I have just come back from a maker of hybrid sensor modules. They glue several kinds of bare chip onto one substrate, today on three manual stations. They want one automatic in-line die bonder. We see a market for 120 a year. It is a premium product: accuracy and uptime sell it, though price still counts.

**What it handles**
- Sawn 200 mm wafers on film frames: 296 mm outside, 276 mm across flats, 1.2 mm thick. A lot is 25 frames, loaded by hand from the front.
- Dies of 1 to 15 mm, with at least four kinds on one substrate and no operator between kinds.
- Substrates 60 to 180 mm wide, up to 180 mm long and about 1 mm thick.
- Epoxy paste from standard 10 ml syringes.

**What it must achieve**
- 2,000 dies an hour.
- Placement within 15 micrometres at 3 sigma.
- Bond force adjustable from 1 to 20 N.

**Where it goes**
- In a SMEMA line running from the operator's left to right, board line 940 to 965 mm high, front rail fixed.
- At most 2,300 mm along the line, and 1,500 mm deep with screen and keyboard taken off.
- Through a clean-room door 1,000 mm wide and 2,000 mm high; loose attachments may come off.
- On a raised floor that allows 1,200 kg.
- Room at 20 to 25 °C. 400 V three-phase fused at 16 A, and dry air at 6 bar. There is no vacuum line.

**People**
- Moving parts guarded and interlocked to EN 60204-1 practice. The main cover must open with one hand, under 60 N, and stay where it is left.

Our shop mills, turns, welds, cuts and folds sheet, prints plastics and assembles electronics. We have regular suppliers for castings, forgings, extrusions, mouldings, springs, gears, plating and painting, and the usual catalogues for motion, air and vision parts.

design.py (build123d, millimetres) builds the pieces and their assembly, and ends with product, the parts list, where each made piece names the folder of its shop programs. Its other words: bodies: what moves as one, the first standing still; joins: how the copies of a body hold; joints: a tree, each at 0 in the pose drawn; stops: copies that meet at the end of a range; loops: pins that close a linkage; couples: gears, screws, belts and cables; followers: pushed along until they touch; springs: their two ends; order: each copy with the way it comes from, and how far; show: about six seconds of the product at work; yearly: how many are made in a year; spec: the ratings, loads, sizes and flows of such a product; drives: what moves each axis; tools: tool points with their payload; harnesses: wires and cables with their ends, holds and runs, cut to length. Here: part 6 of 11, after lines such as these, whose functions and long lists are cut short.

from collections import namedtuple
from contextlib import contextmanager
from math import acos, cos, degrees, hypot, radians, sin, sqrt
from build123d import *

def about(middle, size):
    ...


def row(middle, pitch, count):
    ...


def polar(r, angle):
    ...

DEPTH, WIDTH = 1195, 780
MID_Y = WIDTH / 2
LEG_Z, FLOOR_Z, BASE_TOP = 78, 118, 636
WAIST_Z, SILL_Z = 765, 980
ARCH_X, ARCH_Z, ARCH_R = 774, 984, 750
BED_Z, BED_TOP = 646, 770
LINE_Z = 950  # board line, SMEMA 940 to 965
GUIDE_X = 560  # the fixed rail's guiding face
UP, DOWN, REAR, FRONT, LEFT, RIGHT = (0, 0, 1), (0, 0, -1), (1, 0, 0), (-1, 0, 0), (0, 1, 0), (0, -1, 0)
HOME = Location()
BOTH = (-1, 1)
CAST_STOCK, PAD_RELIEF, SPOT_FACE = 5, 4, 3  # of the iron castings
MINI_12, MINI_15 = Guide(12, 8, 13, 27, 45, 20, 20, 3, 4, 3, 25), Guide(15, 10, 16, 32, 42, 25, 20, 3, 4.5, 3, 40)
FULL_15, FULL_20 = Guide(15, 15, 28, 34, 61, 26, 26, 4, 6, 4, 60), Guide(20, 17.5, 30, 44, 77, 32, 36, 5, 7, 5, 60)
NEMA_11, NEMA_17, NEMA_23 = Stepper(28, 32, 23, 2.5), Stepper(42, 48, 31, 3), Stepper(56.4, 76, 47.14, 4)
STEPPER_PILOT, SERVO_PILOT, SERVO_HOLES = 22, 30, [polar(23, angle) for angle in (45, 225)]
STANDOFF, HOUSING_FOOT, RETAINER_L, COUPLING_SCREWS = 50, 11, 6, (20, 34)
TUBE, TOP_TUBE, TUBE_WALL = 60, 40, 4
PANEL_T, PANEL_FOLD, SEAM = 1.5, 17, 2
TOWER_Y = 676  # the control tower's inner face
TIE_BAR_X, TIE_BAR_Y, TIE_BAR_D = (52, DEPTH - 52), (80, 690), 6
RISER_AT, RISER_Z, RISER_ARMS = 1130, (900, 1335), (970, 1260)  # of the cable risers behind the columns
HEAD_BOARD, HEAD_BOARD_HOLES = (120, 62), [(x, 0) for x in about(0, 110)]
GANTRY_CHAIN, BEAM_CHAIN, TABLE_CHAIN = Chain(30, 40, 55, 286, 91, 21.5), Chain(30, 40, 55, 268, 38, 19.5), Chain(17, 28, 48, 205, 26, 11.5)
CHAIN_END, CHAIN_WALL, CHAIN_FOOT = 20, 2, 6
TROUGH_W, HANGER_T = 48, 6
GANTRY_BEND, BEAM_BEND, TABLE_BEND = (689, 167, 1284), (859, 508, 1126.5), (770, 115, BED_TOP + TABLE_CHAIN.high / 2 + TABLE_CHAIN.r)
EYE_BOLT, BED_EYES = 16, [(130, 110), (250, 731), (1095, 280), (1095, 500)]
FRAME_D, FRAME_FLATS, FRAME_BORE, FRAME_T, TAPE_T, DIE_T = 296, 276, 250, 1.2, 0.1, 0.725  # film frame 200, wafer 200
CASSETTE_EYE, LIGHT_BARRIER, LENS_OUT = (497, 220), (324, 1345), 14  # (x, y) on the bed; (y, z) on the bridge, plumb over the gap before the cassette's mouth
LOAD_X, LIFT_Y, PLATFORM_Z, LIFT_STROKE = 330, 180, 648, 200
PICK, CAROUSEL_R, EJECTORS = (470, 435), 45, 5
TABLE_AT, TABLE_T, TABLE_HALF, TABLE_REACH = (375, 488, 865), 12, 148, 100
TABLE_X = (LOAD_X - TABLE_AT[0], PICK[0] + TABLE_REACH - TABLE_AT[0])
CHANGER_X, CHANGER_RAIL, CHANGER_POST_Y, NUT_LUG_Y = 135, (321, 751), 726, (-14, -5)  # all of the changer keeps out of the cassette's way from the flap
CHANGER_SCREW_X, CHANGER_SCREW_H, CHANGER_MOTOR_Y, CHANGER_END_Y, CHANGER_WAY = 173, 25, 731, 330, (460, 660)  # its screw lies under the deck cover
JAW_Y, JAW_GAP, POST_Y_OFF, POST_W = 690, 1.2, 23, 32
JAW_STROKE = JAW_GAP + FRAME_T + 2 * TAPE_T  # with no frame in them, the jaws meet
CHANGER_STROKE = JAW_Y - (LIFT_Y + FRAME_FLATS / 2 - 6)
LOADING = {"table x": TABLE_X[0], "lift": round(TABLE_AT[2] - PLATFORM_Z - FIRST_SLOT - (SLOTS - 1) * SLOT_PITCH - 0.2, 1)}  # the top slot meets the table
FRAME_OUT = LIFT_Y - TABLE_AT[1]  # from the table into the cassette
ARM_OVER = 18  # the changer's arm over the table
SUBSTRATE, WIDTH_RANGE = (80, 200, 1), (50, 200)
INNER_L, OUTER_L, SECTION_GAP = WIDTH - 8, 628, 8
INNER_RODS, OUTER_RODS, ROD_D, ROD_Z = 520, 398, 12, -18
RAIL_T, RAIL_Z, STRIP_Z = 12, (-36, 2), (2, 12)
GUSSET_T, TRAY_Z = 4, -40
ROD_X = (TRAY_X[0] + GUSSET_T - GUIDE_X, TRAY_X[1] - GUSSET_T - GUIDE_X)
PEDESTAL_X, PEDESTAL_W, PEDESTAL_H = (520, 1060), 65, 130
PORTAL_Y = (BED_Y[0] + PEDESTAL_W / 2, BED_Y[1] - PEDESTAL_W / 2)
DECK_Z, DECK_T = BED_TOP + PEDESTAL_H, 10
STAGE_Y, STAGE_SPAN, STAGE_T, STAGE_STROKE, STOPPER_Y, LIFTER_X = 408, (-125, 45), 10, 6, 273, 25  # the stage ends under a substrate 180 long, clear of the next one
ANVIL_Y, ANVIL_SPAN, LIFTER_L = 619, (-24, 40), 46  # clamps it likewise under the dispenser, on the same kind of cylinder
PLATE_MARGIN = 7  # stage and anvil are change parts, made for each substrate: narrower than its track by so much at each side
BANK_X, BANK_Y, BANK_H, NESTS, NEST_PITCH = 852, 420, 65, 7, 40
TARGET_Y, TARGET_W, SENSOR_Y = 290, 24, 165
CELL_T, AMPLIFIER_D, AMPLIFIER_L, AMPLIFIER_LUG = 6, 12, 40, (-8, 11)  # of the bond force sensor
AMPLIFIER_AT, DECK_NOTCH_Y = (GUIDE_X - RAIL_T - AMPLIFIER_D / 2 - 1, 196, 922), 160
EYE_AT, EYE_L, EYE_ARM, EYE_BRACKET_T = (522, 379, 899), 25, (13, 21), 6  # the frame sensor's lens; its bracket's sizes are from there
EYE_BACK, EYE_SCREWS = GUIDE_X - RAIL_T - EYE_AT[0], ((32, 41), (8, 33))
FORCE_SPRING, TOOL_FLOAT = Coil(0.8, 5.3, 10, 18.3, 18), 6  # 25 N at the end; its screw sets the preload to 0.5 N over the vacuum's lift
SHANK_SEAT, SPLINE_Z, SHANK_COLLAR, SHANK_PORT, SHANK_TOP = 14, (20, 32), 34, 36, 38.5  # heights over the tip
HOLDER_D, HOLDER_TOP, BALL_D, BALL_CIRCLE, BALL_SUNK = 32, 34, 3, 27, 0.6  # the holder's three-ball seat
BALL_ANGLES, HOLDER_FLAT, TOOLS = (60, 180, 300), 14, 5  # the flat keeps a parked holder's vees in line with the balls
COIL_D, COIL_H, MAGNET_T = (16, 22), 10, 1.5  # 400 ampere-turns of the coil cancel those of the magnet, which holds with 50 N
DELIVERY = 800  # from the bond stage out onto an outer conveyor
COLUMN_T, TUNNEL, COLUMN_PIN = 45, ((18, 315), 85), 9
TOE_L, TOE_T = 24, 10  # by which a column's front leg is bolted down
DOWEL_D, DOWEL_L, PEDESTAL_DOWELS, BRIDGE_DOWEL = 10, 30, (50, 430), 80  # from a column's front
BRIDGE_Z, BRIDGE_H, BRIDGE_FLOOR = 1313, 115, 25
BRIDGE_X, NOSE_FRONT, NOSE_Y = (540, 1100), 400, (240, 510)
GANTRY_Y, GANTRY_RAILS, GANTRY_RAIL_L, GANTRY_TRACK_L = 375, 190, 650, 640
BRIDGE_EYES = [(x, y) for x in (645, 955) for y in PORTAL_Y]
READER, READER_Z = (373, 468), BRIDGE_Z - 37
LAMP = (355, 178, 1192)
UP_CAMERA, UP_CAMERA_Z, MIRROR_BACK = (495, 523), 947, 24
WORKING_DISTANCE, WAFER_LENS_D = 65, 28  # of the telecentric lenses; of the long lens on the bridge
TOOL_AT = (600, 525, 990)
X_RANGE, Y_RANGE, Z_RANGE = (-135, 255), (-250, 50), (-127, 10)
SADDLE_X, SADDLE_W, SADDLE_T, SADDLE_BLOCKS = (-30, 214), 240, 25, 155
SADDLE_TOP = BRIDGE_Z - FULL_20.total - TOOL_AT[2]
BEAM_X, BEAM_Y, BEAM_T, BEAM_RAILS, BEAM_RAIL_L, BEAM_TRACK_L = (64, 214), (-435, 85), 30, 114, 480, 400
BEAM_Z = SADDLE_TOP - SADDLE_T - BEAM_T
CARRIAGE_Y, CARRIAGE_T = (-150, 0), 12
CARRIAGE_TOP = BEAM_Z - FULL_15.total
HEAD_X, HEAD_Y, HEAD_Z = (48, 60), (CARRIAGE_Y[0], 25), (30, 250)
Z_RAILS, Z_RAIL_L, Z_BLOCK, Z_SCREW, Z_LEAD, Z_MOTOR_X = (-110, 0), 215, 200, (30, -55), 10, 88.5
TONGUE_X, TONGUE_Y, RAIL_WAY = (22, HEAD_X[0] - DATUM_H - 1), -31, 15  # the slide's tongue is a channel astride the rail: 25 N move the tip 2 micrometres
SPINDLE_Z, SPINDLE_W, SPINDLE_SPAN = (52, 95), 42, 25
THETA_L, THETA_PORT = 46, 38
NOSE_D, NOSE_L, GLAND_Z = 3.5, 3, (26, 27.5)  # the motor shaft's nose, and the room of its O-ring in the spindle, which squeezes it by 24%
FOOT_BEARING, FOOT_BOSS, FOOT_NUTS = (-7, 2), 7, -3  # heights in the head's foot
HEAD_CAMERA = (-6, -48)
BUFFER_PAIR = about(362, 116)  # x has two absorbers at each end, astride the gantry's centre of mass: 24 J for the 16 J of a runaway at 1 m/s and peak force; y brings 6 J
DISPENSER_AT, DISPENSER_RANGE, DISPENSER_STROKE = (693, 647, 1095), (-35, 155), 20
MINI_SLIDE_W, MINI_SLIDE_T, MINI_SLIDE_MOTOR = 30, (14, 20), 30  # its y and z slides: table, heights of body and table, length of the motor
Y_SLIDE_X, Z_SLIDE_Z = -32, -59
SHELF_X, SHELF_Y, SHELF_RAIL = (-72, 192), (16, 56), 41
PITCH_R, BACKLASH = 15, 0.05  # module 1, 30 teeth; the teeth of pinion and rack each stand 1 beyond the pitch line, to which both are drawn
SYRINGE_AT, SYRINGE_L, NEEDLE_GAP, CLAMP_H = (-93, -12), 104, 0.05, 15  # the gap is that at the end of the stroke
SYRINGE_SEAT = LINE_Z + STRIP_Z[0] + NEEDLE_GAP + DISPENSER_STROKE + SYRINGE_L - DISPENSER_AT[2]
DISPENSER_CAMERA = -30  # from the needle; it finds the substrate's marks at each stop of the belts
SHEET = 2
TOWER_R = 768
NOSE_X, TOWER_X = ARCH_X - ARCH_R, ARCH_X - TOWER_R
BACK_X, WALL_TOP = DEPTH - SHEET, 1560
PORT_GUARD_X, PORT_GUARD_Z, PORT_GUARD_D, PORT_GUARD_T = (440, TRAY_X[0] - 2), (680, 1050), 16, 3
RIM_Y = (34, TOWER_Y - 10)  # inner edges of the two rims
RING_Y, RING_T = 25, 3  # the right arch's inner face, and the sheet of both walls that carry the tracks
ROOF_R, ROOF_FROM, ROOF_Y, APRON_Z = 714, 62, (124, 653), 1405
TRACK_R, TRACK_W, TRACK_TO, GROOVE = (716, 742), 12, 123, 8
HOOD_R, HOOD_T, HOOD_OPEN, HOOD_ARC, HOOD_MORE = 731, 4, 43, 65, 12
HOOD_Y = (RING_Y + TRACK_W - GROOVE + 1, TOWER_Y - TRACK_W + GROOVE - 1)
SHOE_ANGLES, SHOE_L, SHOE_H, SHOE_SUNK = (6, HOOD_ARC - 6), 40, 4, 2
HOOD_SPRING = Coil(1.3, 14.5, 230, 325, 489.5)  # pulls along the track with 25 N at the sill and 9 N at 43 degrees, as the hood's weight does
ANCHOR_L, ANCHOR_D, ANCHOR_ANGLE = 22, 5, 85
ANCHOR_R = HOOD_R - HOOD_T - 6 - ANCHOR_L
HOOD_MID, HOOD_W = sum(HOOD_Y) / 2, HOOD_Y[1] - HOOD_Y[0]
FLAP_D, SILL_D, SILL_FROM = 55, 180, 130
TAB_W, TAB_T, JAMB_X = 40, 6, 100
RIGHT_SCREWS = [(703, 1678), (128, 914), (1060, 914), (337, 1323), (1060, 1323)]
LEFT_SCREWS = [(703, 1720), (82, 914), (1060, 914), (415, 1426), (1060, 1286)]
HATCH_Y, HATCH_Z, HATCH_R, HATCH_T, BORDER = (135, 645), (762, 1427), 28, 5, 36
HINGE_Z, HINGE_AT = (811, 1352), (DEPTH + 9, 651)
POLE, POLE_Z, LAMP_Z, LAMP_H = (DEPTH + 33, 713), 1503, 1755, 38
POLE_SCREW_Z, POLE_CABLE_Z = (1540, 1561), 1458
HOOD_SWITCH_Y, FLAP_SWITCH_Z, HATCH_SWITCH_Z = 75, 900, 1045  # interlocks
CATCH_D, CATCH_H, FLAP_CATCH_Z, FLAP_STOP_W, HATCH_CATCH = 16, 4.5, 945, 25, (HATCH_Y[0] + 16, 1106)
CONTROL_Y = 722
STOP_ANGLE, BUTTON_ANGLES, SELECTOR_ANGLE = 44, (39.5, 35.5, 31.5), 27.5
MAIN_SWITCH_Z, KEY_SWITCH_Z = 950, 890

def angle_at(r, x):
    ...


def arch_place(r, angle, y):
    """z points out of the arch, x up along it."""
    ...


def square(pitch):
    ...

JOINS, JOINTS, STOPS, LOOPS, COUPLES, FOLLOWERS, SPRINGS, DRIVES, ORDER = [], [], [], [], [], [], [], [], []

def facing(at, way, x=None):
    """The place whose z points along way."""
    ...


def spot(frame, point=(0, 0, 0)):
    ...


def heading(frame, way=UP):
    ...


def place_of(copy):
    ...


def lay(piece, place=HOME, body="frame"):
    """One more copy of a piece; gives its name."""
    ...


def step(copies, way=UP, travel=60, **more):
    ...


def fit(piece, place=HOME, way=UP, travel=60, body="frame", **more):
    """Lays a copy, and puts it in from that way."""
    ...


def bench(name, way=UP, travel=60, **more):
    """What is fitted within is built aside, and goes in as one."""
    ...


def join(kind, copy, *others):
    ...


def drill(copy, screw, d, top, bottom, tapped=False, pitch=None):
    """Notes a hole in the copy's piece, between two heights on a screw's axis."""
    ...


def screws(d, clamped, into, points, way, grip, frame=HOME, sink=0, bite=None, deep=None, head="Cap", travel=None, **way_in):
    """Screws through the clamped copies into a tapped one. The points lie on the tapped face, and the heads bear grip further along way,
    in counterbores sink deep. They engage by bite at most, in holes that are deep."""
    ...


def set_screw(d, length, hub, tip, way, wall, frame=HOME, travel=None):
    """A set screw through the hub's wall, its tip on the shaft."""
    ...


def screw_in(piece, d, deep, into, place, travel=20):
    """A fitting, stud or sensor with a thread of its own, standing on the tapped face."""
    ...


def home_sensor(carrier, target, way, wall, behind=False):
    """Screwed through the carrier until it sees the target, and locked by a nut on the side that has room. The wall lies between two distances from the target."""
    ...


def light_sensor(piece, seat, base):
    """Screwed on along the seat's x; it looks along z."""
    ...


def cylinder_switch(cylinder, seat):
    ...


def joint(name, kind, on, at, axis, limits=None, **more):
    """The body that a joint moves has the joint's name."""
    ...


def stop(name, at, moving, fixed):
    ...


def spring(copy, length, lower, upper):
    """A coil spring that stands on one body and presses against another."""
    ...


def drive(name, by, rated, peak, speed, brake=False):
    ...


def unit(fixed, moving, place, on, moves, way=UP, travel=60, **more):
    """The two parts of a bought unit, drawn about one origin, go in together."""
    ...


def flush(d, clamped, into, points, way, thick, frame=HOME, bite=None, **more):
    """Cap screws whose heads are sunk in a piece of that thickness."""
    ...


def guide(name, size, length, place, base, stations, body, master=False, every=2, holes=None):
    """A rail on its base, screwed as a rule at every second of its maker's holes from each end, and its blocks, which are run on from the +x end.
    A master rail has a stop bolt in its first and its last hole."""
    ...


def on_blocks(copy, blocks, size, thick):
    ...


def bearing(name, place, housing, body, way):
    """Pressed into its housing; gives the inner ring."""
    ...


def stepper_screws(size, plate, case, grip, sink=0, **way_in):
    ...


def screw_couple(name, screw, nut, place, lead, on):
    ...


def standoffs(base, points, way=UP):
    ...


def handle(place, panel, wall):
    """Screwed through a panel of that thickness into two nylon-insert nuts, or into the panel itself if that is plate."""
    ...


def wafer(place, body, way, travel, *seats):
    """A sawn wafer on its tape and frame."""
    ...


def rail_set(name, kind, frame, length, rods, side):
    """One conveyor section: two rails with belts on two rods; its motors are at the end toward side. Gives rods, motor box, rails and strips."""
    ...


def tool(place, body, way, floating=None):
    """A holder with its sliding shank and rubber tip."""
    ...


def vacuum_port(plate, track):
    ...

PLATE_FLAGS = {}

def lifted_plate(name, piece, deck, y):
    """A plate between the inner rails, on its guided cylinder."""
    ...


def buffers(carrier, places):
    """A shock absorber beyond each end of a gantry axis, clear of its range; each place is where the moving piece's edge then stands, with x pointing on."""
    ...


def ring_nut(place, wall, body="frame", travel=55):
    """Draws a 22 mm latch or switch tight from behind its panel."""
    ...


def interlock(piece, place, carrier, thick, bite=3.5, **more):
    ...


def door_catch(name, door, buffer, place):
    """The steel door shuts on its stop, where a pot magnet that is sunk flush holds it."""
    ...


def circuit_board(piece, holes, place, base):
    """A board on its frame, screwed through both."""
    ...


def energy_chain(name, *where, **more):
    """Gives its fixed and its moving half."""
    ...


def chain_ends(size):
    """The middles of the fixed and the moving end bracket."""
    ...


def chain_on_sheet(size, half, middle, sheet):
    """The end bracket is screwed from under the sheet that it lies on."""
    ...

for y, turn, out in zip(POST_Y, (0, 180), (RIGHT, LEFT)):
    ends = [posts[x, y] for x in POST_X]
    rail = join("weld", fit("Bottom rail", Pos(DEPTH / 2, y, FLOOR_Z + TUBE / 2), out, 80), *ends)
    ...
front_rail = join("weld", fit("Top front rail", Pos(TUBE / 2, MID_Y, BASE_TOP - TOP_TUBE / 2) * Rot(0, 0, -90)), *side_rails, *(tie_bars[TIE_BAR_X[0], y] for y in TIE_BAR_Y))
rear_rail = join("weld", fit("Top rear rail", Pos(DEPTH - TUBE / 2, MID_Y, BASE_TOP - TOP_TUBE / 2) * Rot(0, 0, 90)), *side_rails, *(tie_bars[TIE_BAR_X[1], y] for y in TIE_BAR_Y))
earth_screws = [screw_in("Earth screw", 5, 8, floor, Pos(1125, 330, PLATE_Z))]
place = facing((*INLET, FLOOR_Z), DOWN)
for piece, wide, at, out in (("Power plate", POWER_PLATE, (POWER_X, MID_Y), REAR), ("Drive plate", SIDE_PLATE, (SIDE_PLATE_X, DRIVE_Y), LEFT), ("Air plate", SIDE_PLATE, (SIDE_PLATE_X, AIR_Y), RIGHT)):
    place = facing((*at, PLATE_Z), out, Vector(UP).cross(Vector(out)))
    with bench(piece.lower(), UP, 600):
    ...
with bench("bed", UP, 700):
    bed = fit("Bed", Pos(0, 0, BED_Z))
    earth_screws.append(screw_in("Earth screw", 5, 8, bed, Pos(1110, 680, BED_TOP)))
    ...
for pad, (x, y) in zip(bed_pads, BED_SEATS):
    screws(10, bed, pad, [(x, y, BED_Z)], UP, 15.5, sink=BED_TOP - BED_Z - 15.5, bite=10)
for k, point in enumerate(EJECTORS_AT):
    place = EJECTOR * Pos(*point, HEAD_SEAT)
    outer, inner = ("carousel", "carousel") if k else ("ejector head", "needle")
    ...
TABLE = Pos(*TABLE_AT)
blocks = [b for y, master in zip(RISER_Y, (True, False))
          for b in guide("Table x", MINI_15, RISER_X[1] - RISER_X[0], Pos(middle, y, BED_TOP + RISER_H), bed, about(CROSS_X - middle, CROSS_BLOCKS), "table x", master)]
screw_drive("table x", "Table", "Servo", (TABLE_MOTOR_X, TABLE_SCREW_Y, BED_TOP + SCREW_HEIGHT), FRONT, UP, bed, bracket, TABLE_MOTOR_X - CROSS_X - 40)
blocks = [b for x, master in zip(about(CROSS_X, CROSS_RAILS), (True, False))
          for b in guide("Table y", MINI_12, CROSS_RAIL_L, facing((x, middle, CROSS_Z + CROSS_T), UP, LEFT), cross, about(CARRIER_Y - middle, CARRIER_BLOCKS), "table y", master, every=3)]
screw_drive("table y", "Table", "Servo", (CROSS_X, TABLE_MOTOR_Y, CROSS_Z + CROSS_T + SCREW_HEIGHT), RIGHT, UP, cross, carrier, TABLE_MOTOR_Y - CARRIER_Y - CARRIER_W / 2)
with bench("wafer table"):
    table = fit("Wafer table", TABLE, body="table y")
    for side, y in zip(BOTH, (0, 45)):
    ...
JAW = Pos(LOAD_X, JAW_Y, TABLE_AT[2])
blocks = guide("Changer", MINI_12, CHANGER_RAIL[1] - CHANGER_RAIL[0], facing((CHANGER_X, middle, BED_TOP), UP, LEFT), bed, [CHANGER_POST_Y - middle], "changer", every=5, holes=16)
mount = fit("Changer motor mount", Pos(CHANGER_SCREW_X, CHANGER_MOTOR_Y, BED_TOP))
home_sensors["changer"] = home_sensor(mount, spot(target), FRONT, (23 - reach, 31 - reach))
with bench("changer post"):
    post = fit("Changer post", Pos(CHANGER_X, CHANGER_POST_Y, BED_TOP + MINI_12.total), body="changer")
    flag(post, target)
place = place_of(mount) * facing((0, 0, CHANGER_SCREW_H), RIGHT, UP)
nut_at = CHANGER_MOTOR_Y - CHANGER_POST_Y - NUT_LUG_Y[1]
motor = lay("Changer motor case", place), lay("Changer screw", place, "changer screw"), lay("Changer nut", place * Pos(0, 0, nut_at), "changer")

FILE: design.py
stepper_screws(NEMA_17, mount, motor[0], 4, 4, path=[[0, -32, 0], [0, 0, 120]])
screws(3, post, motor[2], [(x, 0, nut_at) for x in about(0, 16)], UP, NUT_LUG_Y[1] - NUT_LUG_Y[0], place, bite=3.5, deep=3.5)
end = fit("Changer end bearing", Pos(CHANGER_SCREW_X, CHANGER_END_Y, BED_TOP), RIGHT)
screws(3, end, bed, [(x, -4, 0) for x in (-17.5, -8.5)], UP, CHANGER_SCREW_H + 7, place_of(end), bite=8)
screw_couple("changer", *motor[1:], place, 8, "frame")
with bench("gripper"):
    arm = fit("Changer arm", JAW * Pos(0, POST_Y_OFF, ARM_OVER), body="changer")
    place = JAW * facing((0, POST_Y_OFF - 4, ARM_OVER + 8), DOWN, REAR)
    grip = unit("Jaw cylinder", "Jaw cylinder rod", place, "changer", "jaw")
    screws(3, grip[0], arm, square(11)[::3], DOWN, 15, place, sink=10, deep=8)
    jaw_switch = cylinder_switch(grip[0], JAW * facing((0, POST_Y_OFF + 5, ARM_OVER + 22), LEFT, UP))
    fit("Upper jaw", JAW * Pos(0, 0, TAPE_T + FRAME_T + JAW_GAP), DOWN, 20, "jaw")
    lower_jaw = fit("Lower jaw", JAW, DOWN, 30, "changer")
    flush(3, arm, lower_jaw, [(x, 34, ARM_OVER) for x in about(0, 12)], UP, 8, JAW, 7.5)
screws(4, arm, post, [(x, CHANGER_POST_Y, TABLE_AT[2] + ARM_OVER) for x in about(CHANGER_X, 18)], UP, 8)
joint("changer", "slide", "frame", spot(place_of(post)), LEFT, (-CHANGER_STROKE, 0), after={"table x": TABLE_X[0]})
joint("jaw", "slide", "changer", spot(place), DOWN, (0, JAW_STROKE))
drive("changer", motor[:2], 60, 120, 120)
drive("jaw", grip, 25, 30, 50)
wafer(TABLE, "film frame", RIGHT, 320)
joint("film frame", "slide", "table y", TABLE_AT, LEFT, (FRAME_OUT, 0), comes_out=True, after=LOADING)
stop("film frame", 0, "Film frame-1", "Frame stop-1")

# ---- Assembly: pedestals, inner conveyor, bond stage and tool bank ----
LINE = Pos(GUIDE_X, MID_Y, LINE_Z)
pedestals = []
for y in PORTAL_Y:
    step([join("press", lay("Dowel", Pos(PEDESTAL_X[0] + x, y, BED_TOP - DOWEL_L / 2)), bed) for x in PEDESTAL_DOWELS])
    pedestals.append(fit("Pedestal", Pos(PEDESTAL_X[0], y, BED_TOP), UP, 160))
    screws(12, pedestals[-1], bed, [(x, 0, 0) for x in (100, 280, 515)], UP, 30, place_of(pedestals[-1]), sink=PEDESTAL_H - 30, bite=20)
with bench("inner conveyor"):
    deck = fit("Conveyor deck", Pos(GUIDE_X, MID_Y, DECK_Z))
    stage = lifted_plate("stage", "Bond stage", deck, STAGE_Y)
    screw_in("Hose nipple", 5, 7, stage, vacuum_port(stage, SUBSTRATE[0]))
    place = Pos(GUIDE_X + LIFTER_X, STOPPER_Y, DECK_Z + DECK_T + 25)
    stopper = unit("Stopper cylinder", "Stopper rod", place, "frame", "stopper")
    screws(3, stopper[0], deck, square(11)[::3], UP, 15, place * Pos(0, 0, -25), sink=10)
    joint("stopper", "slide", "frame", spot(place), UP, (0, 10))
    drive("stopper", stopper, 25, 30, 50)
    with bench("inner rails"):
        bars, box, rails, _ = rail_set("inner", "Inner", LINE, INNER_L, INNER_RODS, -1)
    flush(4, deck, box, [(15, y, TRAY_Z) for y in about(0, 44)], DOWN, DECK_T, place_of(box), deep=10)
    for bar, y in zip(bars, about(0, INNER_RODS)):
        for x, side in zip(ROD_X, BOTH):
            place = LINE * Pos(x + 5 * side, y, TRAY_Z)
            post = fit("Rod post", place, (side, 0, 0), 20)
            flush(4, deck, post, [(0, v, 0) for v in about(0, 22)], DOWN, DECK_T, place)
            screws(5, post, bar, [(x, y, ROD_Z)], (side, 0, 0), 10, LINE, deep=14)
    lifted_plate("anvil", "Dispensing anvil", deck, ANVIL_Y)
    # The moving rail's inner limit: two sensors find the edges of whichever plates are fitted, and the first to switch stops the width motor
    plate_sensors = {name: home_sensor(rails[1], face, FRONT, (PLATE_MARGIN, PLATE_MARGIN + RAIL_T), behind=True) for name, face in PLATE_FLAGS.items()}
    place = Pos(GUIDE_X - RAIL_T, TARGET_Y, LINE_Z - 1 - CELL_T)
    with bench("calibration target", FRONT):
        holder = fit("Target holder", place)
        load_cell = screw_in("Load cell", 4, 8, holder, place * Pos(-14, 0, 0))
        join("glue", fit("Calibration glass", place * Pos(-17.5, 0, CELL_T)), load_cell)
    screws(3, holder, rails[0], [(0, y, -20) for y in about(0, 14)], FRONT, 6, place)
    amplifier = fit("Force amplifier", Pos(*AMPLIFIER_AT), FRONT)
    screws(3, amplifier, rails[0], [(AMPLIFIER_D / 2 + 1, *AMPLIFIER_LUG)], FRONT, 3, place_of(amplifier))
    holder = fit("Frame sensor bracket", Pos(*EYE_AT), FRONT)
    screws(4, holder, rails[0], [(EYE_BACK, *point) for point in EYE_SCREWS], FRONT, EYE_BRACKET_T, place_of(holder))
    drill(holder, Pos(*EYE_AT), 5, *EYE_ARM[::-1], tapped=True, pitch=0.5)
    frame_sensor = fit("Frame sensor", Pos(*EYE_AT), DOWN, EYE_L)
    fit("Sensor nut", Pos(*EYE_AT) * Pos(0, 0, EYE_ARM[1]), UP, 6)
    BANK = Pos(BANK_X, BANK_Y, DECK_Z + DECK_T)
    bank = fit("Tool bank", BANK)
    flush(5, deck, bank, [(0, y, 0) for y in about(0, 200)], DOWN, DECK_T, BANK, 11.5)
    for y in row(170, 20, 3):
        place = Pos(895, y, DECK_Z + DECK_T)
        screws(4, fit("Vacuum generator", place), deck, [(x, 0, 0) for x in about(0, 48)], UP, 6, place)
for pedestal, y in zip(pedestals, PORTAL_Y):
    screws(6, deck, pedestal, [(x, v, DECK_Z) for x, v in zip((582, 730), about(y, 34))], UP, DECK_T)
for y in row(0, NEST_PITCH, NESTS)[:TOOLS - 1]:
    join("rests", tool(BANK * Pos(0, y, BANK_H - 29), "frame", UP), bank)
place = Pos(GUIDE_X + SUBSTRATE[0] / 2, STOPPER_Y + 2.1, LINE_Z)
fit("Substrate", place, LEFT, 520, "substrate")
joint("substrate", "slide", "frame", spot(place), LEFT, (-DELIVERY, DELIVERY), lifts_off=True, comes_out=True)

# ---- Assembly: columns, upward camera and dispenser ----
columns = []
for piece, pedestal, y in zip(("Right column", "Left column"), pedestals, PORTAL_Y):
    place = Pos(PEDESTAL_X[0], y, DECK_Z)
    join("press", fit("Locating pin", place * Pos(COLUMN_PIN, 0, -8)), pedestal)
    columns.append(fit(piece, place, UP, 120))
    screws(12, columns[-1], pedestal, [(x, 0, 0) for x in (380, 470)], UP, 30, place, bite=20)
    screws(10, columns[-1], pedestal, [(-TOE_L / 2, 0, 0)], UP, TOE_T, place, bite=15)
    join("press", fit("Dowel", Pos(PEDESTAL_X[0] + BRIDGE_DOWEL, y, BRIDGE_Z - DOWEL_L / 2)), columns[-1])
risers = []
for column, y, side in zip(columns, PORTAL_Y, BOTH):
    risers.append(fit("Cable riser", Pos(0, y + side * (COLUMN_T + 3) / 2, 0), (0, side, 0), 20))
    screws(5, risers[-1], column, [(PEDESTAL_X[1] - 20, y + side * COLUMN_T / 2, z) for z in RISER_ARMS], (0, side, 0), 3, head="Button")
place = Pos(PEDESTAL_X[0] + 5, PORTAL_Y[0] + COLUMN_T / 2, DECK_Z + TUNNEL[1] + 3)
screws(4, fit("Column cover", place, LEFT, 20), columns[0], [(x, 0, z) for x in (12, 325) for z in row(130, 100, 3)], LEFT, 1.5, place, bite=7, head="Button")
with bench("upward camera", FRONT):
    place = Pos(*UP_CAMERA, UP_CAMERA_Z)
    arm = fit("Camera arm", place * Pos(0, MIRROR_BACK, 0))
    upward_camera = fit("Camera", place * facing((0, MIRROR_BACK + 1, 0), LEFT, REAR), path=[[0, 14, 0], [60, 0, 0]])
    set_screw(4, 6, arm, (0, MIRROR_BACK + 8, 8), UP, 13, place)
    mirror_block = fit("Mirror block", place, RIGHT)
    screws(3, mirror_block, arm, [(x, MIRROR_BACK, 5) for x in about(0, 33)], RIGHT, 14, place, sink=30)
    join("glue", fit("Mirror", place * facing((0, 0, 0), (0, -1, -1), REAR), (0, -1, -1), 10), mirror_block)
    join("glue", fit("Upward ring light", place * Pos(0, 0, 15)), mirror_block)
screws(6, arm, columns[1], [(PEDESTAL_X[0], y, UP_CAMERA_Z) for y in about(PORTAL_Y[1], 22)], FRONT, 9.5, sink=40.5)

DISPENSER = Pos(*DISPENSER_AT)
with bench("dispenser", UP, 260):
    shelf = fit("Dispenser shelf", DISPENSER)
    blocks = guide("Dispenser", MINI_12, SHELF_X[1] - SHELF_X[0], DISPENSER * Pos(sum(SHELF_X) / 2, SHELF_RAIL, 0), shelf, [-sum(SHELF_X) / 2], "dispenser x", master=True)
    rack = fit("Dispenser rack", DISPENSER)
    flush(3, rack, shelf, [(x, PITCH_R + 5, 0) for x in about(sum(SHELF_X) / 2, 160)], UP, 10, DISPENSER)
    skirt = MINI_12.high * 0.35
    home_sensors["dispenser"] = home_sensor(shelf, spot(DISPENSER, (DISPENSER_RANGE[0] - 18, SHELF_RAIL - 9.5, skirt)), UP, (skirt, skirt + 24))
    carriage = fit("Dispenser carriage", DISPENSER * Pos(0, 0, MINI_12.total), body="dispenser x")
    on_blocks(carriage, blocks, MINI_12, 8)
    place = DISPENSER * facing((0, 0, MINI_12.total + 8), DOWN, RIGHT)
    motor = unit("Dispenser motor case", "Dispenser motor shaft", place, "dispenser x", "dispenser pinion")
    screws(4, motor[0], carriage, square(NEMA_23.holes), DOWN, 5, place)
    pinion = fit("Dispenser pinion", DISPENSER, DOWN, 40, "dispenser pinion")
    set_screw(3, 5, pinion, (0, -2.675, 9.5), RIGHT, 8, DISPENSER)
    screws(3, fit("Pinion guard", DISPENSER, DOWN, 25, "dispenser x"), carriage, [(x, 9, MINI_12.total) for x in about(0, 47)], DOWN, 3, DISPENSER, deep=8)
    Y_SLIDE = DISPENSER * facing((Y_SLIDE_X, SYRINGE_AT[1], MINI_12.total + 8 + MINI_SLIDE_W / 2), LEFT, REAR)
    y_slide = unit("Electric slide body", "Electric slide table", Y_SLIDE, "dispenser x", "dispenser y", FRONT)
    flush(3, carriage, y_slide[0], [(-MINI_SLIDE_T[0] / 2, MINI_SLIDE_W / 2, z) for z in about(0, 28)], LEFT, 8, Y_SLIDE)
    table_holes = [(-MINI_SLIDE_T[1], y, 0) for y in about(0, 21)]
    with bench("syringe slide", FRONT):
        hanger = fit("Dispenser hanger", DISPENSER * Pos(Y_SLIDE_X - MINI_SLIDE_T[1], SYRINGE_AT[1], 0), body="dispenser y")
        place = place_of(hanger) * Pos(-HANGER_T, 0, Z_SLIDE_Z)
        slide = lay("Electric slide body", place, "dispenser y"), lay("Electric slide table", place * Pos(0, 0, DISPENSER_STROKE / 2), "dispenser z")
        step(slide, FRONT)
        screws(3, hanger, slide[0], [(0, 0, z) for z in about(0, 36)], REAR, HANGER_T, place)
        clamp = fit("Syringe clamp", DISPENSER * Pos(*SYRINGE_AT, SYRINGE_SEAT), FRONT, body="dispenser z")
        screws(3, clamp, slide[1], table_holes, FRONT, 4, place_of(slide[1]), bite=5, deep=5)
    screws(3, hanger, y_slide[1], table_holes, FRONT, HANGER_T, Y_SLIDE, bite=5, deep=5)
    fit("Syringe", place_of(clamp) * Pos(0, 0, -SYRINGE_L), UP, 120, "dispenser z")
    lens = DISPENSER * Pos(SYRINGE_AT[0] + DISPENSER_CAMERA, SYRINGE_AT[1], LINE_Z + STRIP_Z[0] + WORKING_DISTANCE - DISPENSER_AT[2])
    dispenser_camera = fit("Camera", lens, UP, 120, "dispenser z")
    for x, r in ((0, 9.5), (DISPENSER_CAMERA, 8)):
        set_screw(4, 6, clamp, (x, -r, -CLAMP_H / 2), RIGHT, 16 - r, place_of(clamp))
screws(5, shelf, columns[1], [(x, SHELF_Y[1], -15) for x in row(75, 90, 3)], RIGHT, 11, DISPENSER, sink=SHELF_Y[1] - SHELF_Y[0] - 11)
joint("dispenser x", "slide", "frame", spot(place_of(blocks[0])), REAR, DISPENSER_RANGE)
joint("dispenser pinion", "hinge", "dispenser x", DISPENSER_AT, UP)
joint("dispenser y", "slide", "dispenser x", spot(Y_SLIDE), LEFT, about(0, DISPENSER_STROKE))
joint("dispenser z", "slide", "dispenser y", spot(place), UP, (-DISPENSER_STROKE, 0))
COUPLES.append({"follows": "dispenser pinion", "drive": "dispenser x", "ratio": degrees(1 / PITCH_R), "between": [pinion, rack], "unit": True})
drive("dispenser x", motor, 50, 75, 300)
drive("dispenser y", y_slide, 25, 40, 50)
drive("dispenser z", slide, 25, 40, 50)  # its screw locks itself

# ---- Assembly: bridge, gantry and bond head ----
HEAD = Pos(*TOOL_AT)

with bench("bridge", UP, 400):
    bridge = fit("Bridge", Pos(0, 0, BRIDGE_Z))
    for point in BRIDGE_EYES:
        drill(bridge, Pos(*point, BRIDGE_Z + BRIDGE_FLOOR), 36, SPOT_FACE, 0)
        drill(bridge, Pos(*point, BRIDGE_Z + BRIDGE_FLOOR), EYE_BOLT, 0, -BRIDGE_FLOOR, tapped=True)
    SADDLE = Pos(TOOL_AT[0], GANTRY_Y, TOOL_AT[2] + SADDLE_TOP)
    middle = sum(SADDLE_X) / 2
    under = facing((TOOL_AT[0] + middle + sum(X_RANGE) / 2, GANTRY_Y, BRIDGE_Z), DOWN, REAR)
    track = fit("Gantry magnet track", under, DOWN)
    flush(4, track, bridge, [(x, y, 0) for x in row(0, 200, 4) for y in about(0, 58)], UP, 10, under)
    join("glue", fit("Gantry scale", under * Pos(0, 55, 0), DOWN), bridge)
    blocks = [b for y in about(0, GANTRY_RAILS) for b in guide("Gantry", FULL_20, GANTRY_RAIL_L, under * Pos(0, y, 0), bridge, about(-sum(X_RANGE) / 2, SADDLE_BLOCKS), "gantry x")]
    with bench("saddle", DOWN):
        saddle = fit("Saddle", SADDLE, body="gantry x")
        coil = fit("Gantry motor coil", under * Pos(-sum(X_RANGE) / 2, 0, 0), body="gantry x")
        flush(5, saddle, coil, [(x, y, 0) for x in about(middle, 140) for y in about(0, 40)], DOWN, SADDLE_T, SADDLE)
        screws(3, fit("Gantry read head", SADDLE * Pos(middle, -55, 0), body="gantry x"), saddle, [(x, -55, 0) for x in about(middle, 42)], UP, 4, SADDLE)
    on_blocks(saddle, blocks, FULL_20, SADDLE_T)
    drive("gantry x", (track, coil), 200, 450, 1000)
    buffers(bridge, [Pos(TOOL_AT[0] + edge + limit, y, BRIDGE_Z) * Rot(0, 0, turn) for edge, limit, turn in zip(SADDLE_X, X_RANGE, (180, 0)) for y in BUFFER_PAIR])
    BEAM = HEAD * Pos(sum(BEAM_X) / 2, sum(BEAM_Y) / 2, BEAM_Z)
    beam = fit("Beam", BEAM, DOWN, body="gantry x")
    screws(6, beam, saddle, [(x, y, -SADDLE_T) for x in about(sum(BEAM_X) / 2, 76) for y in row(0, 95, 3)], DOWN, 9.5, SADDLE, sink=BEAM_T - 9.5)
    under = BEAM * facing((0, 0, 0), DOWN, LEFT)
    track = fit("Beam magnet track", under, DOWN, body="gantry x")
    flush(4, track, beam, [(x, y, 0) for x in row(0, 170, 3) for y in about(0, 43)], UP, 8, under, 9)
    join("glue", fit("Gantry scale", BEAM * facing(((BEAM_X[1] - BEAM_X[0]) / 2, 0, BEAM_T / 2), REAR, LEFT), REAR, 10, "gantry x"), beam)
    blocks = [b for y in about(0, BEAM_RAILS) for b in guide("Beam", FULL_15, BEAM_RAIL_L, under * Pos(0, y, 0), beam, about(-sum(Y_RANGE) / 2, 80), "gantry y", holes=7)]
    with bench("head carriage", DOWN):
        place = HEAD * Pos(0, 0, CARRIAGE_TOP)
        carriage = fit("Head carriage", place, body="gantry y")
        coil = fit("Beam motor coil", under * Pos(-sum(Y_RANGE) / 2, 0, 0), body="gantry y")
        flush(4, carriage, coil, [(x, y, 0) for x in about(sum(BEAM_X) / 2, 30) for y in about(sum(CARRIAGE_Y) / 2, 70)], DOWN, CARRIAGE_T, place)
        reader = place * Pos(BEAM_X[1] + 8.2, sum(CARRIAGE_Y) / 2, 0) * Rot(0, 0, 90)
        screws(3, fit("Beam read head", reader, body="gantry y"), carriage, [(x, 0, 0) for x in about(0, 42)], UP, 4, reader)
        rib = fit("Head rib", place * Pos(HEAD_X[1], -12, -CARRIAGE_T), DOWN, body="gantry y")
        flush(4, carriage, rib, [(x, 0, 0) for x in (55, 95)], UP, CARRIAGE_T, place_of(rib))
    on_blocks(carriage, blocks, FULL_15, CARRIAGE_T)
    drive("gantry y", (track, coil), 100, 220, 1000)
    buffers(beam, [HEAD * Pos(sum(BEAM_X) / 2, edge + limit, BEAM_Z) * Rot(0, 0, turn) for edge, limit, turn in zip(CARRIAGE_Y, Y_RANGE, (-90, 90))])
    place = HEAD * Pos(BEAM_X[1] - 50, BEAM_Y[0], BEAM_Z + 2)
    with bench("chain trough", RIGHT, 20):
        hanger = fit("Trough hanger", place, body="gantry x")
        seat = Pos(BEAM_BEND[0] - TROUGH_W / 2, TOOL_AT[1] + BEAM_Y[0], BEAM_BEND[2] + BEAM_CHAIN.r - BEAM_CHAIN.high / 2 - SHEET)
        trough = join("weld", fit("Chain trough", seat, LEFT, body="gantry x"), hanger)
    screws(5, hanger, beam, [(x, 0, 16) for x in (10, 41)], RIGHT, HANGER_T, place, bite=6, head="Button")
    place = HEAD * Pos(BEAM_X[1] + 18, 0, CARRIAGE_TOP)
    chain_arm = fit("Chain arm", place, REAR, body="gantry y")
    screws(4, chain_arm, carriage, [(0, y, -4.5) for y in (-66, -12)], REAR, SHEET, place, bite=6, head="Button")
    beam_chain = energy_chain("Beam", facing(BEAM_BEND, DOWN, LEFT), "gantry x", "gantry y", LEFT, 320)
    for half, middle, sheet in zip(beam_chain, chain_ends(BEAM_CHAIN), (trough, chain_arm)):
        chain_on_sheet(BEAM_CHAIN, half, middle, sheet)
    gantry_chain = energy_chain("Gantry", facing(GANTRY_BEND, RIGHT, FRONT), "frame", "gantry x", path=[[0, -100, 0], [0, 0, -5], [0, -200, 0]])
    for half, middle, base, z, way in zip(gantry_chain, chain_ends(GANTRY_CHAIN), (bridge, beam), (BRIDGE_Z + PAD_RELIEF, TOOL_AT[2] + BEAM_Z + BEAM_T), (DOWN, UP)):
        x, y, _ = spot(place_of(half), middle)
        screws(4, half, base, [(x + CHAIN_END / 2 + CHAIN_FOOT, v, z) for v in about(y, 18)], way, CHAIN_FOOT)
    plate = fit("Head plate", HEAD * Pos(HEAD_X[0], 0, HEAD_Z[0]), FRONT, body="gantry y")
    flush(5, plate, carriage, [(HEAD_X[1], y, CARRIAGE_TOP - CARRIAGE_T / 2) for y in (-141, -75, -35)], FRONT, 12, HEAD, 9.5)
    flush(4, plate, rib, [(HEAD_X[1], -12, z) for z in (100, 170)], FRONT, 12, HEAD)
    circuit_board("Head board", HEAD_BOARD_HOLES, HEAD * facing((HEAD_X[1], -113, 125), REAR, UP), plate)
    blocks = [b for y, master in zip(Z_RAILS, (False, True))
              for b in guide("Head", MINI_12, Z_RAIL_L, HEAD * facing((HEAD_X[0], y, sum(HEAD_Z) / 2), FRONT, DOWN), plate, [sum(HEAD_Z) / 2 - Z_BLOCK], "head z", master)]
    with bench("head slide", FRONT):
        SPINDLE = HEAD * Pos(0, 0, SPINDLE_Z[0])
        housing = fit("Spindle housing", SPINDLE, body="head z")
        rings = [bearing("Spindle", SPINDLE * seat, housing, "theta", way) for seat, way in ((HOME, DOWN), (Pos(0, 0, SPINDLE_SPAN) * Rot(180, 0, 0), UP))]
        spindle = join("press", fit("Spindle", SPINDLE, DOWN, body="theta"), *rings)
        fit("Spindle nut", SPINDLE * Pos(0, 0, SPINDLE_SPAN), UP, 25, "theta")
        pot = fit("Magnet body", HEAD * Pos(0, 0, HOLDER_TOP), DOWN, 20, "theta")
        join("glue", fit("Release coil", place_of(pot), DOWN, 20, "theta"), pot)
        magnet = join("glue", fit("Holding magnet", place_of(pot) * Pos(0, 0, COIL_H - MAGNET_T), DOWN, 20, "theta"), pot)
        pole = join("glue", fit("Pole ring", place_of(pot), DOWN, 20, "theta"), magnet)
        join("glue", fit("Slip ring", place_of(pot) * Pos(0, 0, 6), DOWN, 20, "theta"), pot, pole)
        step([join("glue", lay("Seat ball", place_of(pot) * Pos(*polar(BALL_CIRCLE / 2, angle), BALL_SUNK), "theta"), pole) for angle in BALL_ANGLES], DOWN, 10)
        preload = fit("Preload screw", HEAD * Pos(0, 0, SHANK_COLLAR + FORCE_SPRING.fitted), DOWN, 30, "theta")
        fit("Shaft seal", SPINDLE * Pos(0, 0, GLAND_Z[0] + 0.5), UP, 30, "theta")
        place = HEAD * facing((0, 0, SPINDLE_Z[1]), DOWN, FRONT)
        theta_motor = unit("Theta motor case", "Theta motor shaft", place, "head z", "theta")
        screws(3, theta_motor[0], housing, square(34), DOWN, 4, place)
        set_screw(3, 5, spindle, (-2, 0, 33), FRONT, 2.5, SPINDLE, 24)
        screw_in("Hose nipple", 5, 6, theta_motor[0], place * facing((17, 0, -THETA_PORT), REAR))
        screw_in("Touchdown sensor", 3, 5, theta_motor[0], place * facing((0, 0, -THETA_L), DOWN), 110)
        screws(3, fit("Brush block", SPINDLE * Pos(-SPINDLE_W / 2, 0, 0), FRONT, 20, "head z"), housing, [(-SPINDLE_W / 2, y, 6) for y in about(0, 16)], FRONT, 6, SPINDLE)
        clamp = fit("Camera clamp", SPINDLE * Pos(0, 0, 17), RIGHT, body="head z")
        screws(3, clamp, housing, [(16, -SPINDLE_W / 2, z) for z in about(17, 7)], RIGHT, 6, SPINDLE)
        head_camera = fit("Camera", HEAD * Pos(*HEAD_CAMERA, 50), body="head z")
        set_screw(4, 6, clamp, (HEAD_CAMERA[0] - 8, HEAD_CAMERA[1], 17), FRONT, 6, SPINDLE)
        fit("Lens ring light", HEAD * Pos(*HEAD_CAMERA, 50), DOWN, 20, "head z")
        slide = fit("Head slide", HEAD, REAR, body="head z")
        flush(4, slide, housing, [(TONGUE_X[0], y, z) for y in about(0, 28) for z in about(17, 20)], REAR, TONGUE_X[1] - TONGUE_X[0], SPINDLE)
        SCREW = HEAD * Pos(*Z_SCREW, HEAD_Z[0])
        screw, nut = lay("Head screw", SCREW * Rot(0, 0, -90), "head z screw"), lay("Head nut", HEAD * facing((*Z_SCREW, Z_BLOCK + 25), DOWN, LEFT), "head z")
        step([screw, nut], UP, 245)
        screws(3, nut, slide, [(x, 0, 0) for x in about(0, 23)], DOWN, 5, place_of(nut))
    on_blocks(slide, blocks, MINI_12, 18)
    with bench("head foot", DOWN, 130):
        foot = fit("Head foot", SCREW, body="gantry y")
        join("press", bearing("Head screw", SCREW * Pos(0, 0, FOOT_BEARING[0]), foot, "head z screw", UP), screw)
        fit("Foot retainer", SCREW * Pos(0, 0, FOOT_BEARING[1]), UP, 20, "gantry y")
        Z_MOTOR = HEAD * facing((Z_MOTOR_X, Z_SCREW[1], HEAD_Z[0]), DOWN, RIGHT)
        z_motor = unit("Brake servo case", "Brake servo shaft", Z_MOTOR, "gantry y", "head z motor", UP, 30)
        seats = [HEAD * Pos(Z_MOTOR_X + x, Z_SCREW[1] + y, HEAD_Z[0]) for x, y in SERVO_HOLES]
        step([lay("Motor nut", seat * Pos(0, 0, FOOT_NUTS) * Rot(180, 0, 0), "gantry y") for seat in seats], DOWN, 12)
        step([lay("Cap screw M4x12", seat * Pos(0, 0, 5), "gantry y") for seat in seats], UP, 14)
    flush(4, foot, plate, [(sum(HEAD_X) / 2, y, HEAD_Z[0]) for y in about(Z_SCREW[1], 30)], DOWN, 10, HEAD)
    fit("Head screw nut", SCREW * Pos(0, 0, FOOT_BEARING[0] - 3), DOWN, 20, "head z screw")
    wheels = []
    for piece, x, body, flat in (("Screw pulley", Z_SCREW[0], "head z screw", 2.5), ("Motor pulley", Z_MOTOR_X, "head z motor", 3.5)):
        wheels.append(fit(piece, HEAD * Pos(x, Z_SCREW[1], 5), DOWN, 20, body))
        set_screw(3, 5, wheels[-1], (x, Z_SCREW[1] - flat, 16.2), RIGHT, 7, HEAD)
    loop = fit("Head belt", HEAD * Pos((Z_SCREW[0] + Z_MOTOR_X) / 2, Z_SCREW[1], 6.25) * Rot(0, 0, 90), body="gantry y", in_place="wound")  # it goes on with its pulleys
    screws(3, fit("Belt guard", SCREW * Pos(0, 0, -10), DOWN, 25, "gantry y"), foot, [(10, y, -10) for y in about(0, 36)], DOWN, 3, SCREW)
    with bench("head cover", FRONT, 80):
        cover = fit("Head cover", HEAD * Pos(0, 0, 188), body="gantry y")
        switch = fit("Vacuum switch", HEAD * Pos(-10, -81, 184), FRONT, body="gantry y")
        screws(3, cover, switch, [(-10, y, 195) for y in about(-81, 20)], REAR, 1, HEAD, bite=7, head="Button")
    for y, way in zip(HEAD_Y, (RIGHT, LEFT)):
        screws(3, cover, plate, [(sum(HEAD_X) / 2, y, z) for z in (194, 236)], way, 1, HEAD, bite=7, head="Button")
    valve = fit("Puff regulator", HEAD * Pos(HEAD_X[1], HEAD_Y[0], 128), RIGHT, 20, "gantry y")
    screws(3, valve, plate, [(sum(HEAD_X) / 2, HEAD_Y[0], z) for z in about(128, 34)], RIGHT, 14, HEAD, sink=23)
    join("glue", fit("Holder seal", place_of(pot) * Pos(0, 0, 0.55), DOWN, 20, "theta"), pot)
    spring(join("glue", fit("Force spring", HEAD * Pos(0, 0, SHANK_COLLAR), DOWN, 25, "theta"), preload), FORCE_SPRING.fitted, "tool float", "theta")
    tool_holder = join("magnet", tool(HEAD, "theta", DOWN, "tool float"), pot)  # it stays on without current; to park it, a pulse in the coil cancels the magnet
    place = Pos(*PICK, BRIDGE_Z + BRIDGE_FLOOR)
    mount = fit("Wafer camera mount", place, UP, 120)
    screws(4, mount, bridge, [(*polar(26.5, a), 0) for a in (90, 210, 330)], UP, 6, place)
    wafer_camera = fit("Wafer camera", place * Pos(0, 0, -20), UP, 140)
    set_screw(4, 6, mount, (0, -WAFER_LENS_D / 2, 16), RIGHT, 6, place)
    with bench("code reader", FRONT):
        tray = fit("Cable tray", Pos(NOSE_FRONT, READER[1] - 28, READER_Z))
        place = Pos(*READER, READER_Z)
        post = fit("Reader post", place, DOWN)
        screws(4, tray, post, [(0, y, 0) for y in about(0, 18)], UP, 1.5, place, bite=10.5)
        plate = fit("Reader plate", place * Pos(0, 0, -86), DOWN)
        screws(4, plate, post, [(x, 0, -86) for x in about(0, 18)], DOWN, 8, place)
        with bench("reader", DOWN):
            reader = fit("Code reader", place * Pos(0, 0, -94 - STANDOFF))
            legs = standoffs(reader, [spot(place, (0, y, -94 - STANDOFF)) for y in about(0, 44)])
        for leg in legs:
            screws(4, plate, leg, [(0, 0, STANDOFF)], UP, 8, place_of(leg), deep=8.6)
    screws(4, tray, bridge, [(NOSE_FRONT, y, BRIDGE_Z + 13) for y in about(READER[1] + 4, 40)], FRONT, 1.5, bite=10.5)
    protrusion_sensor = light_sensor("Cassette sensor", facing((NOSE_FRONT, *LIGHT_BARRIER), DOWN, FRONT), bridge)
    lamp = fit("Work lamp", Pos(*LAMP), RIGHT, 40)
    screws(5, lamp, bridge, [(NOSE_FRONT + 40 + 16 * side, NOSE_Y[0], LAMP[2] + 165 + 16 * side) for side in BOTH], RIGHT, 5)
for column, y in zip(columns, PORTAL_Y):
    screws(12, bridge, column, [(x, y, BRIDGE_Z) for x in row(800, 155, 4)], UP, BRIDGE_FLOOR, sink=SPOT_FACE)
joint("gantry x", "slide", "frame", spot(SADDLE), REAR, X_RANGE)
joint("gantry y", "slide", "gantry x", spot(BEAM), LEFT, Y_RANGE)
joint("head z", "slide", "gantry y", spot(HEAD, (HEAD_X[0], 0, Z_BLOCK)), UP, Z_RANGE, after={"gantry x": PICK[0] - TOOL_AT[0], "gantry y": PICK[1] - TOOL_AT[1]})
joint("theta", "hinge", "head z", spot(SPINDLE), UP, (-180, 180))
joint("tool float", "slide", "theta", spot(HEAD, (0, 0, 22)), UP, (0, TOOL_FLOAT))
stop("tool float", 0, f"Tool shank-{TOOLS}", tool_holder)
stop("tool float", TOOL_FLOAT, f"Tool shank-{TOOLS}", spindle)
screw_couple("head z", screw, nut, SCREW, -Z_LEAD, "gantry y")
joint("head z motor", "hinge", "gantry y", spot(Z_MOTOR), UP)
COUPLES.append({"follows": "head z motor", "drive": "head z screw", "between": wheels[::-1], "belt": loop})
drive("head z", z_motor, 175, 500, 500, brake=True)
drive("theta", theta_motor, 0.1, 0.15, 720)

# ---- Assembly: housing ----
ARCH = Pos(ARCH_X, 0, ARCH_Z)
with bench("housing", UP, 1000):
    rear_wall = fit("Rear wall", Pos(BACK_X, 0, 0))
    hinge_plates = [join("weld", fit("Hinge nut plate", Pos(BACK_X, HINGE_AT[1] + 19, z), FRONT), rear_wall) for z in HINGE_Z]
    tie_bows = [join("weld", fit("Tie bow", facing((BACK_X, y, 1080), FRONT, UP), FRONT, 20), rear_wall) for y in (TIE_BAR_Y[0], HINGE_AT[1] + 14)]
    roof = join("weld", fit("Roof"), rear_wall)
    shoulders = [join("weld", fit(piece, ARCH * Pos(0, y, 0), way, 130), roof, rear_wall) for piece, y, way in (("Right roof shoulder", RING_Y, RIGHT), ("Left roof shoulder", ROOF_Y[1], LEFT))]
    ring = join("weld", fit("Arch ring", Pos(0, RING_Y - RING_T, 0), RIGHT), shoulders[0])
    tower_wall = join("weld", fit("Tower wall", Pos(0, TOWER_Y, 0), LEFT, 130), shoulders[1])
    rims = [join("weld", fit("Arch rim", Pos(0, SHEET, 0), RIGHT), ring, rear_wall), join("weld", fit("Tower rim", Pos(0, RIM_Y[1], 0), LEFT, 130), tower_wall, rear_wall)]
    pole_plate = join("weld", fit("Pole nut plate", Pos(BACK_X, POLE[1], sum(POLE_SCREW_Z) / 2), FRONT), rear_wall)
    join("weld", fit("Tower lip", Pos(0, RIM_Y[1], 0), RIGHT), rims[1])
    skirt = join("weld", fit("Front skirt", Pos(0, 0, WAIST_Z), FRONT), rims[1])
    housing_feet = [join("weld", fit("Housing foot", Pos(x, MID_Y, BASE_TOP) * Rot(0, 0, turn), DOWN), wall) for x, turn, wall in ((SHEET, 0, skirt), (BACK_X, 180, rear_wall))]
    earth_screws.append(screw_in("Earth screw", 5, 8, housing_feet[1], Pos(1170, 590, BASE_TOP + 8)))
    side_frames, tabs = [], []
    for piece, y, out, rim, points in (("Right side frame", 0, RIGHT, rims[0], RIGHT_SCREWS), ("Left side frame", WIDTH - SHEET, LEFT, rims[1], LEFT_SCREWS)):
        with bench(piece.lower(), out):
            side_frames.append(fit(piece, Pos(0, y, 0)))
            tabs.append({})
            for lug, (x, z) in zip(("Rear tab", "Long tab", "Rear tab", "Long tab", "Rear tab"), points):
                in_front = (x, z) == points[1]
                outward = 180 + angle_at(hypot(x - ARCH_X, z - ARCH_Z), x)
                turn = 90 if in_front else outward + 93 if (x, z) == points[0] else 0 if lug == "Rear tab" else outward  # the top one lies along the arch
                place = Pos(x, SHEET if out == RIGHT else y - TAB_T, z) * Rot(0, turn, 0)
                if in_front and out == RIGHT:
                    lug, place = "Front jamb", Pos(0, SHEET, 0)
                tabs[-1][x, z] = join("weld", fit(lug, place, (0, -out[1], 0), 20), side_frames[-1])
            place = Pos(sum(PORT_GUARD_X) / 2, max(y, SHEET), 0) * Rot(0, 0, 90 + 90 * out[1])
            join("weld", fit("Port guard", place, (0, -out[1], 0), 20), side_frames[-1])
        join("weld", side_frames[-1], rim, rear_wall, skirt)
    jamb = join("weld", "Front jamb-1", housing_feet[0])
    bearer = join("weld", fit("Sill bearer", HOME, REAR, 200), jamb, side_frames[0], tower_wall)
    interlock("Guard switch", facing((FLAP_D + 17, SHEET + TAB_T, FLAP_SWITCH_Z), LEFT, REAR), jamb, 13, deep=TAB_T)
    switch_plate = join("weld", fit("Switch plate", facing((BACK_X - 4, HATCH_Y[0] - 17, HATCH_SWITCH_Z), FRONT, LEFT), FRONT, 20), rear_wall)
    interlock("Guard switch", place_of(switch_plate), switch_plate, 13)
    at = (BACK_X - HATCH_T, *HATCH_CATCH)
    door_magnet = door_catch("rear door", "Rear door-1", switch_plate, facing(at, REAR))
    at = (PANEL_T, SHEET + TAB_T + FLAP_STOP_W / 2, FLAP_CATCH_Z)
    flap_magnet = door_catch("flap", "Loading flap-1", join("weld", fit("Flap stop", Pos(*at), LEFT, 20), jamb), facing(at, FRONT))
    tie_bows.append(join("weld", fit("Tie bow", facing((155, TOWER_Y + RING_T, 1200), LEFT, (3, 0, 10)), LEFT, 20), tower_wall))
    sill = join("glue", fit("Sill", Pos(0, 0, SILL_Z), path=[[0, 0, 0.5], [250, 0, 0]]), bearer)
    tracks = []
    for wall, y, turn, inward in ((ring, RING_Y, 0, LEFT), (tower_wall, TOWER_Y, 180, RIGHT)):
        place = ARCH * Pos(0, y, 0) * Rot(0, TRACK_TO / 2, 0) * Rot(turn, 0, 0)
        tracks.append(fit("Hood track", place, inward, 30))
        screws(3, tracks[-1], wall, [(-721 * cos(radians(a)), 0, 721 * sin(radians(a))) for a in row(0, 23, 6)], LEFT, TRACK_W - 3, place, sink=3, bite=RING_T)
    with bench("hood", turn={"at": [ARCH_X, HOOD_MID, ARCH_Z], "axis": list(LEFT), "angle": TRACK_TO - HOOD_OPEN + 6}, path=[[100, 0, 0]]):
        pane = fit("Hood pane", ARCH * Pos(0, HOOD_MID, 0) * Rot(0, HOOD_OPEN, 0), body="hood")
        shoes = [join("glue", fit("Friction shoe", arch_place(HOOD_R - HOOD_T / 2, HOOD_OPEN + angle, y) * Rot(turn, 0, 0), out, 10, "hood"), pane)
                 for y, turn, out in zip(HOOD_Y, (180, 0), (RIGHT, LEFT)) for angle in SHOE_ANGLES]
    hood_bar = join("glue", fit("Hood bar", arch_place(HOOD_R, HOOD_OPEN, HOOD_MID), heading(arch_place(HOOD_R, HOOD_OPEN, 0), FRONT), 30, "hood"), pane)
    place = Pos(ARCH_X - HOOD_R + 35, HOOD_SWITCH_Y, SILL_Z)
    flush(3, [fit("Guard switch", place), sill], bearer, [(0, y, -1.5) for y in about(0, 22)], UP, 14.5, place, 10, deep=8)
    interlock("Switch actuator", arch_place(HOOD_R - HOOD_T - 6, HOOD_OPEN, HOOD_SWITCH_Y) * Pos(7, 0, 0) * Rot(180, 0, 0), hood_bar, 10, deep=6)
    seats = arch_place(HOOD_R - HOOD_T - 6, HOOD_OPEN, RING_Y + ANCHOR_L) * Pos(7, 0, 0) * Rot(180, 0, 0), arch_place(ANCHOR_R, ANCHOR_ANGLE, RING_Y) * Rot(-90, 0, -30)
    for seat, base in zip(seats, (hood_bar, ring)):
        screw_in("Spring anchor", 4, 6, base, seat)
    near, far = (Vector(spot(seat, (0, 0, ANCHOR_L))) for seat in seats)
    spring(fit("Hood spring", facing(near, far - near, LEFT) * Pos(0, 0, ANCHOR_D / 2), LEFT), HOOD_SPRING.fitted, "hood", "frame")
    place = arch_place(HOOD_R - HOOD_T - 0.05, HOOD_OPEN + HOOD_ARC, HOOD_MID)
    hood_seal = join("glue", fit("Hood seal", place, heading(place, REAR), 30, "hood"), pane)
    place = arch_place(HOOD_R, HOOD_OPEN + 3.5, HOOD_MID) * Rot(0, 0, 90)
    handle(place, pane, HOOD_T)
    place = arch_place(sum(TRACK_R) / 2, HOOD_OPEN + HOOD_ARC + HOOD_MORE, TOWER_Y - TRACK_W) * Rot(180, 0, 0)
    hood_stop = fit("Hood stop", place, RIGHT, 20)
    screws(3, hood_stop, tracks[1], [(12, 0, z) for z in about(0, 15)], LEFT, 6, place, sink=8)
    STOP, MAIN = arch_place(TOWER_R, STOP_ANGLE, CONTROL_Y), facing((TOWER_X, CONTROL_Y, MAIN_SWITCH_Z), FRONT, UP)
    stop_button = unit("Stop switch", "Stop button", STOP, "frame", "stop button", heading(STOP))
    ring_nut(STOP, SHEET + 0.12)
    for piece, angle in (*(("Push button", angle) for angle in BUTTON_ANGLES), ("Selector switch", SELECTOR_ANGLE)):
        place = arch_place(TOWER_R, angle, CONTROL_Y)
        fit(piece, place, heading(place))
        ring_nut(place, SHEET + 0.12)
for foot, rail in zip(housing_feet, (front_rail, rear_rail)):
    screws(8, rail, foot, [(35, y, 0) for y in about(0, 480)], DOWN, TUBE_WALL, place_of(foot), sink=TOP_TUBE - TUBE_WALL, bite=12,
           path=[[0, 0, -100], [80 * v for v in heading(place_of(foot), FRONT)]])
place = Pos(0, LIFT_Y, BED_TOP)
